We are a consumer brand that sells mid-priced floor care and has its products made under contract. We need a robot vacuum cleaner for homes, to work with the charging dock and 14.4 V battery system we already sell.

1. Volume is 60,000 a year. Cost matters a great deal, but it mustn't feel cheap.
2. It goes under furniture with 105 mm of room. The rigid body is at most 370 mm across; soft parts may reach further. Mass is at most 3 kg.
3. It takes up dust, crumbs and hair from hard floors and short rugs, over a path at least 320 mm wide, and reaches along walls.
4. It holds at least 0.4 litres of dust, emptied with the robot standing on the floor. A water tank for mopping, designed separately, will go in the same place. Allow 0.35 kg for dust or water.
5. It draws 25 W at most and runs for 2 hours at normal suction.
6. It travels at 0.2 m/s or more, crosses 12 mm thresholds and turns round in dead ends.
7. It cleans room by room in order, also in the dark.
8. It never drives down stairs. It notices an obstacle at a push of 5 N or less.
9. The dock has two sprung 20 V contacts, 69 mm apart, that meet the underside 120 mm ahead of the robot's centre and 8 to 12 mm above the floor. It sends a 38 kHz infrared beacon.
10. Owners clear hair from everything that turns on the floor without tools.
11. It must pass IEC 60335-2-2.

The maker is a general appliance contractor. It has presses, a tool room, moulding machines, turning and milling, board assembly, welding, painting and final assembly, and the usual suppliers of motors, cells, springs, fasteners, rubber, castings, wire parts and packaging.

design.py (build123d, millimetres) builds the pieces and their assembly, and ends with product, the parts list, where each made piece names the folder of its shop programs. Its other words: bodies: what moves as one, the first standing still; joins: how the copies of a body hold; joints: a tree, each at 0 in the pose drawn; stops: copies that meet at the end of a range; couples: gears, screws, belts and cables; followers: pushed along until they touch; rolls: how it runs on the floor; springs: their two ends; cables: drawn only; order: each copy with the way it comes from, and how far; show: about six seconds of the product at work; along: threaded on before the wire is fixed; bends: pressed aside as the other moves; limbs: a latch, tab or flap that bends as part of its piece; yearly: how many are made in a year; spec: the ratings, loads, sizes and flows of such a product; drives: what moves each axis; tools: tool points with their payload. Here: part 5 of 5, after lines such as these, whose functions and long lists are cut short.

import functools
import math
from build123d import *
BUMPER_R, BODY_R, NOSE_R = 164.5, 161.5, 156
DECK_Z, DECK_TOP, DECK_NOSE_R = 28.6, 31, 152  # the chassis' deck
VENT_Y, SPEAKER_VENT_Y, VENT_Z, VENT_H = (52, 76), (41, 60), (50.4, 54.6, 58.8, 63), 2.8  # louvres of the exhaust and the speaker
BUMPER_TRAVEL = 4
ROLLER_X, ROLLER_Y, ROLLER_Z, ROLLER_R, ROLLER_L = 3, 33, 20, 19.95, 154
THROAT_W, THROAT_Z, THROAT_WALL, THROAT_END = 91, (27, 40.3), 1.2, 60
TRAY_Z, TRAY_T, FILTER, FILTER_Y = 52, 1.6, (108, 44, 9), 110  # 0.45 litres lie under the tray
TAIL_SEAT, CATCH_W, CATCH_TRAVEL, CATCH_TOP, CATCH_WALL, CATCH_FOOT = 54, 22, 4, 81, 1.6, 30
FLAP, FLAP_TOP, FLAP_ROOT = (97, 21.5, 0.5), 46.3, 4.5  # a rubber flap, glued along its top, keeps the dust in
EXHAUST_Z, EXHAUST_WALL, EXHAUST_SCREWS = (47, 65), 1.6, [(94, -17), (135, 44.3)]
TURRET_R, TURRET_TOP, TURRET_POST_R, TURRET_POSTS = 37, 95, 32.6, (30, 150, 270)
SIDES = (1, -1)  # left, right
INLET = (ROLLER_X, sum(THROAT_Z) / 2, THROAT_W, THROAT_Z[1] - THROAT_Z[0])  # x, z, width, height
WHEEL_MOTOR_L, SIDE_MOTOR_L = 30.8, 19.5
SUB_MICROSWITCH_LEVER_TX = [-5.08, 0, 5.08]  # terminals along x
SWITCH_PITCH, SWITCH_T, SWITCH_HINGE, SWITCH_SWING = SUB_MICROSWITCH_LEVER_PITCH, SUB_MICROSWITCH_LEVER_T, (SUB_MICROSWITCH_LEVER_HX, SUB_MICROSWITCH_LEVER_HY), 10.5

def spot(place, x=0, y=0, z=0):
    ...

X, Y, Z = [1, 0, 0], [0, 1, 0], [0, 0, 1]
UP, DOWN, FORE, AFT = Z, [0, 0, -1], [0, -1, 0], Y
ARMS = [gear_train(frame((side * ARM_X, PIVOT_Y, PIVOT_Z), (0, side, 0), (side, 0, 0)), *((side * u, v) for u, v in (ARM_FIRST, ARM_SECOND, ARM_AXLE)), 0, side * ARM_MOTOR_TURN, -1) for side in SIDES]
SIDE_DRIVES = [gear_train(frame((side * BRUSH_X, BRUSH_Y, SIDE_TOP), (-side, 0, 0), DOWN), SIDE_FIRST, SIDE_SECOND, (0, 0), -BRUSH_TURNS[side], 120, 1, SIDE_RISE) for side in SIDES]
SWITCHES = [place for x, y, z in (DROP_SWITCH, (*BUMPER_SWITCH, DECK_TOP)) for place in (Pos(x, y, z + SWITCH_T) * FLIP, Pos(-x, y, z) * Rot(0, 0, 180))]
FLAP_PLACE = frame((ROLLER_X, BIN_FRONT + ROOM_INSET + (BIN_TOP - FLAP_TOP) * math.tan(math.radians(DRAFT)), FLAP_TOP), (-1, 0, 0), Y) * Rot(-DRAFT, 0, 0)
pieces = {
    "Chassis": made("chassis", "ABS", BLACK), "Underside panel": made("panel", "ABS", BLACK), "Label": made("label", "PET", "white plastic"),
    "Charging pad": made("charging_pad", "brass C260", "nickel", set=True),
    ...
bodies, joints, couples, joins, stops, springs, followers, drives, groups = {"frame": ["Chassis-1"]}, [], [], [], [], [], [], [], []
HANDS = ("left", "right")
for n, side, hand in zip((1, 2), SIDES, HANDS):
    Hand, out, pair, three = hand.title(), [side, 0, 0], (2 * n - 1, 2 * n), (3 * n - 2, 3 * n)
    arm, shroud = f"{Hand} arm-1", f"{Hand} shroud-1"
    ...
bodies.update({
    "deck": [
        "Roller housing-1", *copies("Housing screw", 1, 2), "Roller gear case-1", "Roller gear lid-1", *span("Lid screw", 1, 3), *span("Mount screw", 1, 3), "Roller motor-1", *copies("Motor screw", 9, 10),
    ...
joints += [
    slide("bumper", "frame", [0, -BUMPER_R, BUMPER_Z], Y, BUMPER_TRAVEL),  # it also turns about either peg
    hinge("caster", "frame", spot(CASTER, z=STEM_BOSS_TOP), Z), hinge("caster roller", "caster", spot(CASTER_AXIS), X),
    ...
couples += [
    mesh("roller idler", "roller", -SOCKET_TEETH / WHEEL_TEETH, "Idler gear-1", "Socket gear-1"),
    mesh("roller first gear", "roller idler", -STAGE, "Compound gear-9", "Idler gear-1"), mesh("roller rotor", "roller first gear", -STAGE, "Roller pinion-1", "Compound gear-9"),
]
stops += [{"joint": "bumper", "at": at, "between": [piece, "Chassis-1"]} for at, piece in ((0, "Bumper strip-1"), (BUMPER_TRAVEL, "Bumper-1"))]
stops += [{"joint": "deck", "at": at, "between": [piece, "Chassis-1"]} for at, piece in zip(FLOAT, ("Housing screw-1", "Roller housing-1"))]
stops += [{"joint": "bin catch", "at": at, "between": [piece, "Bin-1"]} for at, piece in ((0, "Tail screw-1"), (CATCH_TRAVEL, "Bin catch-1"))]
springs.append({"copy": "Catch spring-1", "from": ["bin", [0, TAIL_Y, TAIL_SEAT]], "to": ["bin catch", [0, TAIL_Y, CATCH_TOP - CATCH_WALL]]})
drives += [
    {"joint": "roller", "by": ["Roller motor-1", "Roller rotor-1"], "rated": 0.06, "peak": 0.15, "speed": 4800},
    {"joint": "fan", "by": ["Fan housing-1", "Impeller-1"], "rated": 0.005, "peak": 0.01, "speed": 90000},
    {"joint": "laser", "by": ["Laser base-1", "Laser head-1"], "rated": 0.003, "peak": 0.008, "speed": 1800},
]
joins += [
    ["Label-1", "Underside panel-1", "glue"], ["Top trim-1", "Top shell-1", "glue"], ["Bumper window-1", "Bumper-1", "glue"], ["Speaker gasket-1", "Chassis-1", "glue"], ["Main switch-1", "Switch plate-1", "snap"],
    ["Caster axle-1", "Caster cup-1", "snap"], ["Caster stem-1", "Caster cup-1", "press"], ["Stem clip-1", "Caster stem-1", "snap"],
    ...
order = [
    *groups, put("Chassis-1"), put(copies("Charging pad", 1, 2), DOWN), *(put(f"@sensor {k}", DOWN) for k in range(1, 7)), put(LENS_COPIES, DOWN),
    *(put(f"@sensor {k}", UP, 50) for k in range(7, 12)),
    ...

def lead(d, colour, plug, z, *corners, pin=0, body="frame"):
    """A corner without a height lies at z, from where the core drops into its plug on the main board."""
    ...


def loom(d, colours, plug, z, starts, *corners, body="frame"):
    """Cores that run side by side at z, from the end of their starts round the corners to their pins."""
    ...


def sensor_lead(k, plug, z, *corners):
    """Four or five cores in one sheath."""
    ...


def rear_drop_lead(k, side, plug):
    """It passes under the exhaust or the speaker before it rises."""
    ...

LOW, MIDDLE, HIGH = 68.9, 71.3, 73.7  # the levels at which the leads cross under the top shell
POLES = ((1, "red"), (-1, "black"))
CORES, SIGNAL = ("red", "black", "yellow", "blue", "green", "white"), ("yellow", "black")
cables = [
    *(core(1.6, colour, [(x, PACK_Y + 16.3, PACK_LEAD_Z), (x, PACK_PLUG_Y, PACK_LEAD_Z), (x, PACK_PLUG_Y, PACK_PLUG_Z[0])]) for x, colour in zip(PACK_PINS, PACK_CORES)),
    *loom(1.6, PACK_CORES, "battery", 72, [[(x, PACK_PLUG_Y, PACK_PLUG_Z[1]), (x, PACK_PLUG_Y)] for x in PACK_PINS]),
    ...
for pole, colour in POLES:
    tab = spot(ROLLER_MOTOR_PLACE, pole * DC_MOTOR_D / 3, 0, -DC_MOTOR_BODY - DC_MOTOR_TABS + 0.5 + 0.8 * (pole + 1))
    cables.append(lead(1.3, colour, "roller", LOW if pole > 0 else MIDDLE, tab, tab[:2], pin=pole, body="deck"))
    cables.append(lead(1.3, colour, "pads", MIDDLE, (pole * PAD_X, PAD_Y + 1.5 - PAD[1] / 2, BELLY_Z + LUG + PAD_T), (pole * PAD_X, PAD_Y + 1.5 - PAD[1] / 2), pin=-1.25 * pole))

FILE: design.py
for n, side, hand in zip((0, 1), SIDES, HANDS):
    encoder_pins = sorted((spot(ARMS[n]["motor"], 1.5 * k - 3.75, 8.2, -WHEEL_MOTOR_L - 6.5) for k in range(6)), key=lambda at: -at[2])
    lift_tabs, bumper_tabs = ([spot(SWITCHES[k], x, -5, SWITCH_T / 2) for x in SUB_MICROSWITCH_LEVER_TX[:2]] for k in (n, n + 2))
    cables += [
        *loom(1, CORES, f"{hand} wheel", MIDDLE, [[(x, y, z), (x - side * (4 + 1.1 * k), y, z), (x - side * (4 + 1.1 * k), y)] for k, (x, y, z) in enumerate(encoder_pins)], body=f"{hand} arm"),
        *loom(1, SIGNAL, f"{hand} lift", LOW, [[(x, y), (x, y + 4 + 1.2 * k)] for k, (x, y, _) in enumerate(lift_tabs)], (side * 86, -10), (side * 62, -44), (side * 62, -66)),
        *loom(1, SIGNAL, f"{hand} bumper", LOW, [[(x, y, z), (x, y + 4, z), (x, y + 4)] for x, y, z in bumper_tabs]),
        sensor_lead(n, f"{hand} front drop", HIGH), sensor_lead(n + 2, f"{hand} side drop", LOW, (side * 136, -56), (side * 100, -60)),
        rear_drop_lead(n + 4, side, f"{hand} rear drop"),
        sensor_lead(n + 7, f"{hand} front eye", LOW, (side * 63, -117)), sensor_lead(n + 9, f"{hand} side eye", MIDDLE, (side * 96, -68)),
    ]
    for pole, colour in POLES:  # the right motor is poled the other way, so that the brushes turn against each other
        tab = spot(SIDE_DRIVES[n]["motor"], side * pole * 32 / 3, 0, -SIDE_MOTOR_L - 3)
        cables.append(lead(1.2, colour, f"{hand} brush", tab[2], tab, pin=pole))

product = {
    "name": "Robot vacuum cleaner with laser navigation", "yearly": 60000,
    "pieces": pieces, "bodies": bodies, "joins": joins, "joints": joints, "stops": stops, "couples": couples, "followers": followers, "springs": springs, "drives": drives, "cables": cables, "order": order,
    "bends": [["Throat boot-1", "Roller housing-1"]],
    "limbs": [{"name": "flap", "of": "Inlet flap-1", "box": [[-FLAP[0], -FLAP[1] - 1, -1], [FLAP[0], -FLAP_ROOT, 2]], "at": spot(FLAP_PLACE, 0, -FLAP_ROOT, FLAP[2]), "axis": X, "range": [0, 60]}],
    "tools": [{"on": "Bin-1", "at": [0, FILTER_Y, DECK_TOP], "payload_kg": 0.35}],  # dust, or the water of the tank that takes the bin's place
    "rolls": {"along": FORE, "wheels": [["left wheel", "Tyre-1"], ["right wheel", "Tyre-2"], ["caster roller", "Caster roller-1"]]},
    "show": [
        {"move": {"laser": 540, "fan": -2160, "flap": 60}, "seconds": 1},
        {"move": {"roll": 400, "left brush": -1080, "right brush": 1080, "roller": 2160, "laser": 2520, "fan": -9000}, "seconds": 3, "steady": True},
        {"move": {"bumper": BUMPER_TRAVEL, "laser": 2700}, "seconds": 0.3},
        {"move": {"bumper": 0, "roll": 280, "left brush": -1440, "right brush": 1440, "roller": 2880, "laser": 3240, "fan": -10800}, "seconds": 1},
        {"move": {"bin catch": CATCH_TRAVEL, "flap": 0}, "seconds": 0.3}, {"move": {"bin": 70}, "seconds": 0.8},
    ],
    "spec": {"size": [2 * BUMPER_R, 2 * BUMPER_R, TURRET_TOP], "grams": 2680, "volts": 14.4, "watts": 25, "run_hours": 2,  # the hours are those of normal suction, 18 W
             "flows": [{"of": "air", "in": [ROLLER_X, THROAT_END - 3, INLET[1]], "out": [138, sum(VENT_Y) / 2, sum(EXHAUST_Z) / 2], "open": {"flap": 60}}]},
}
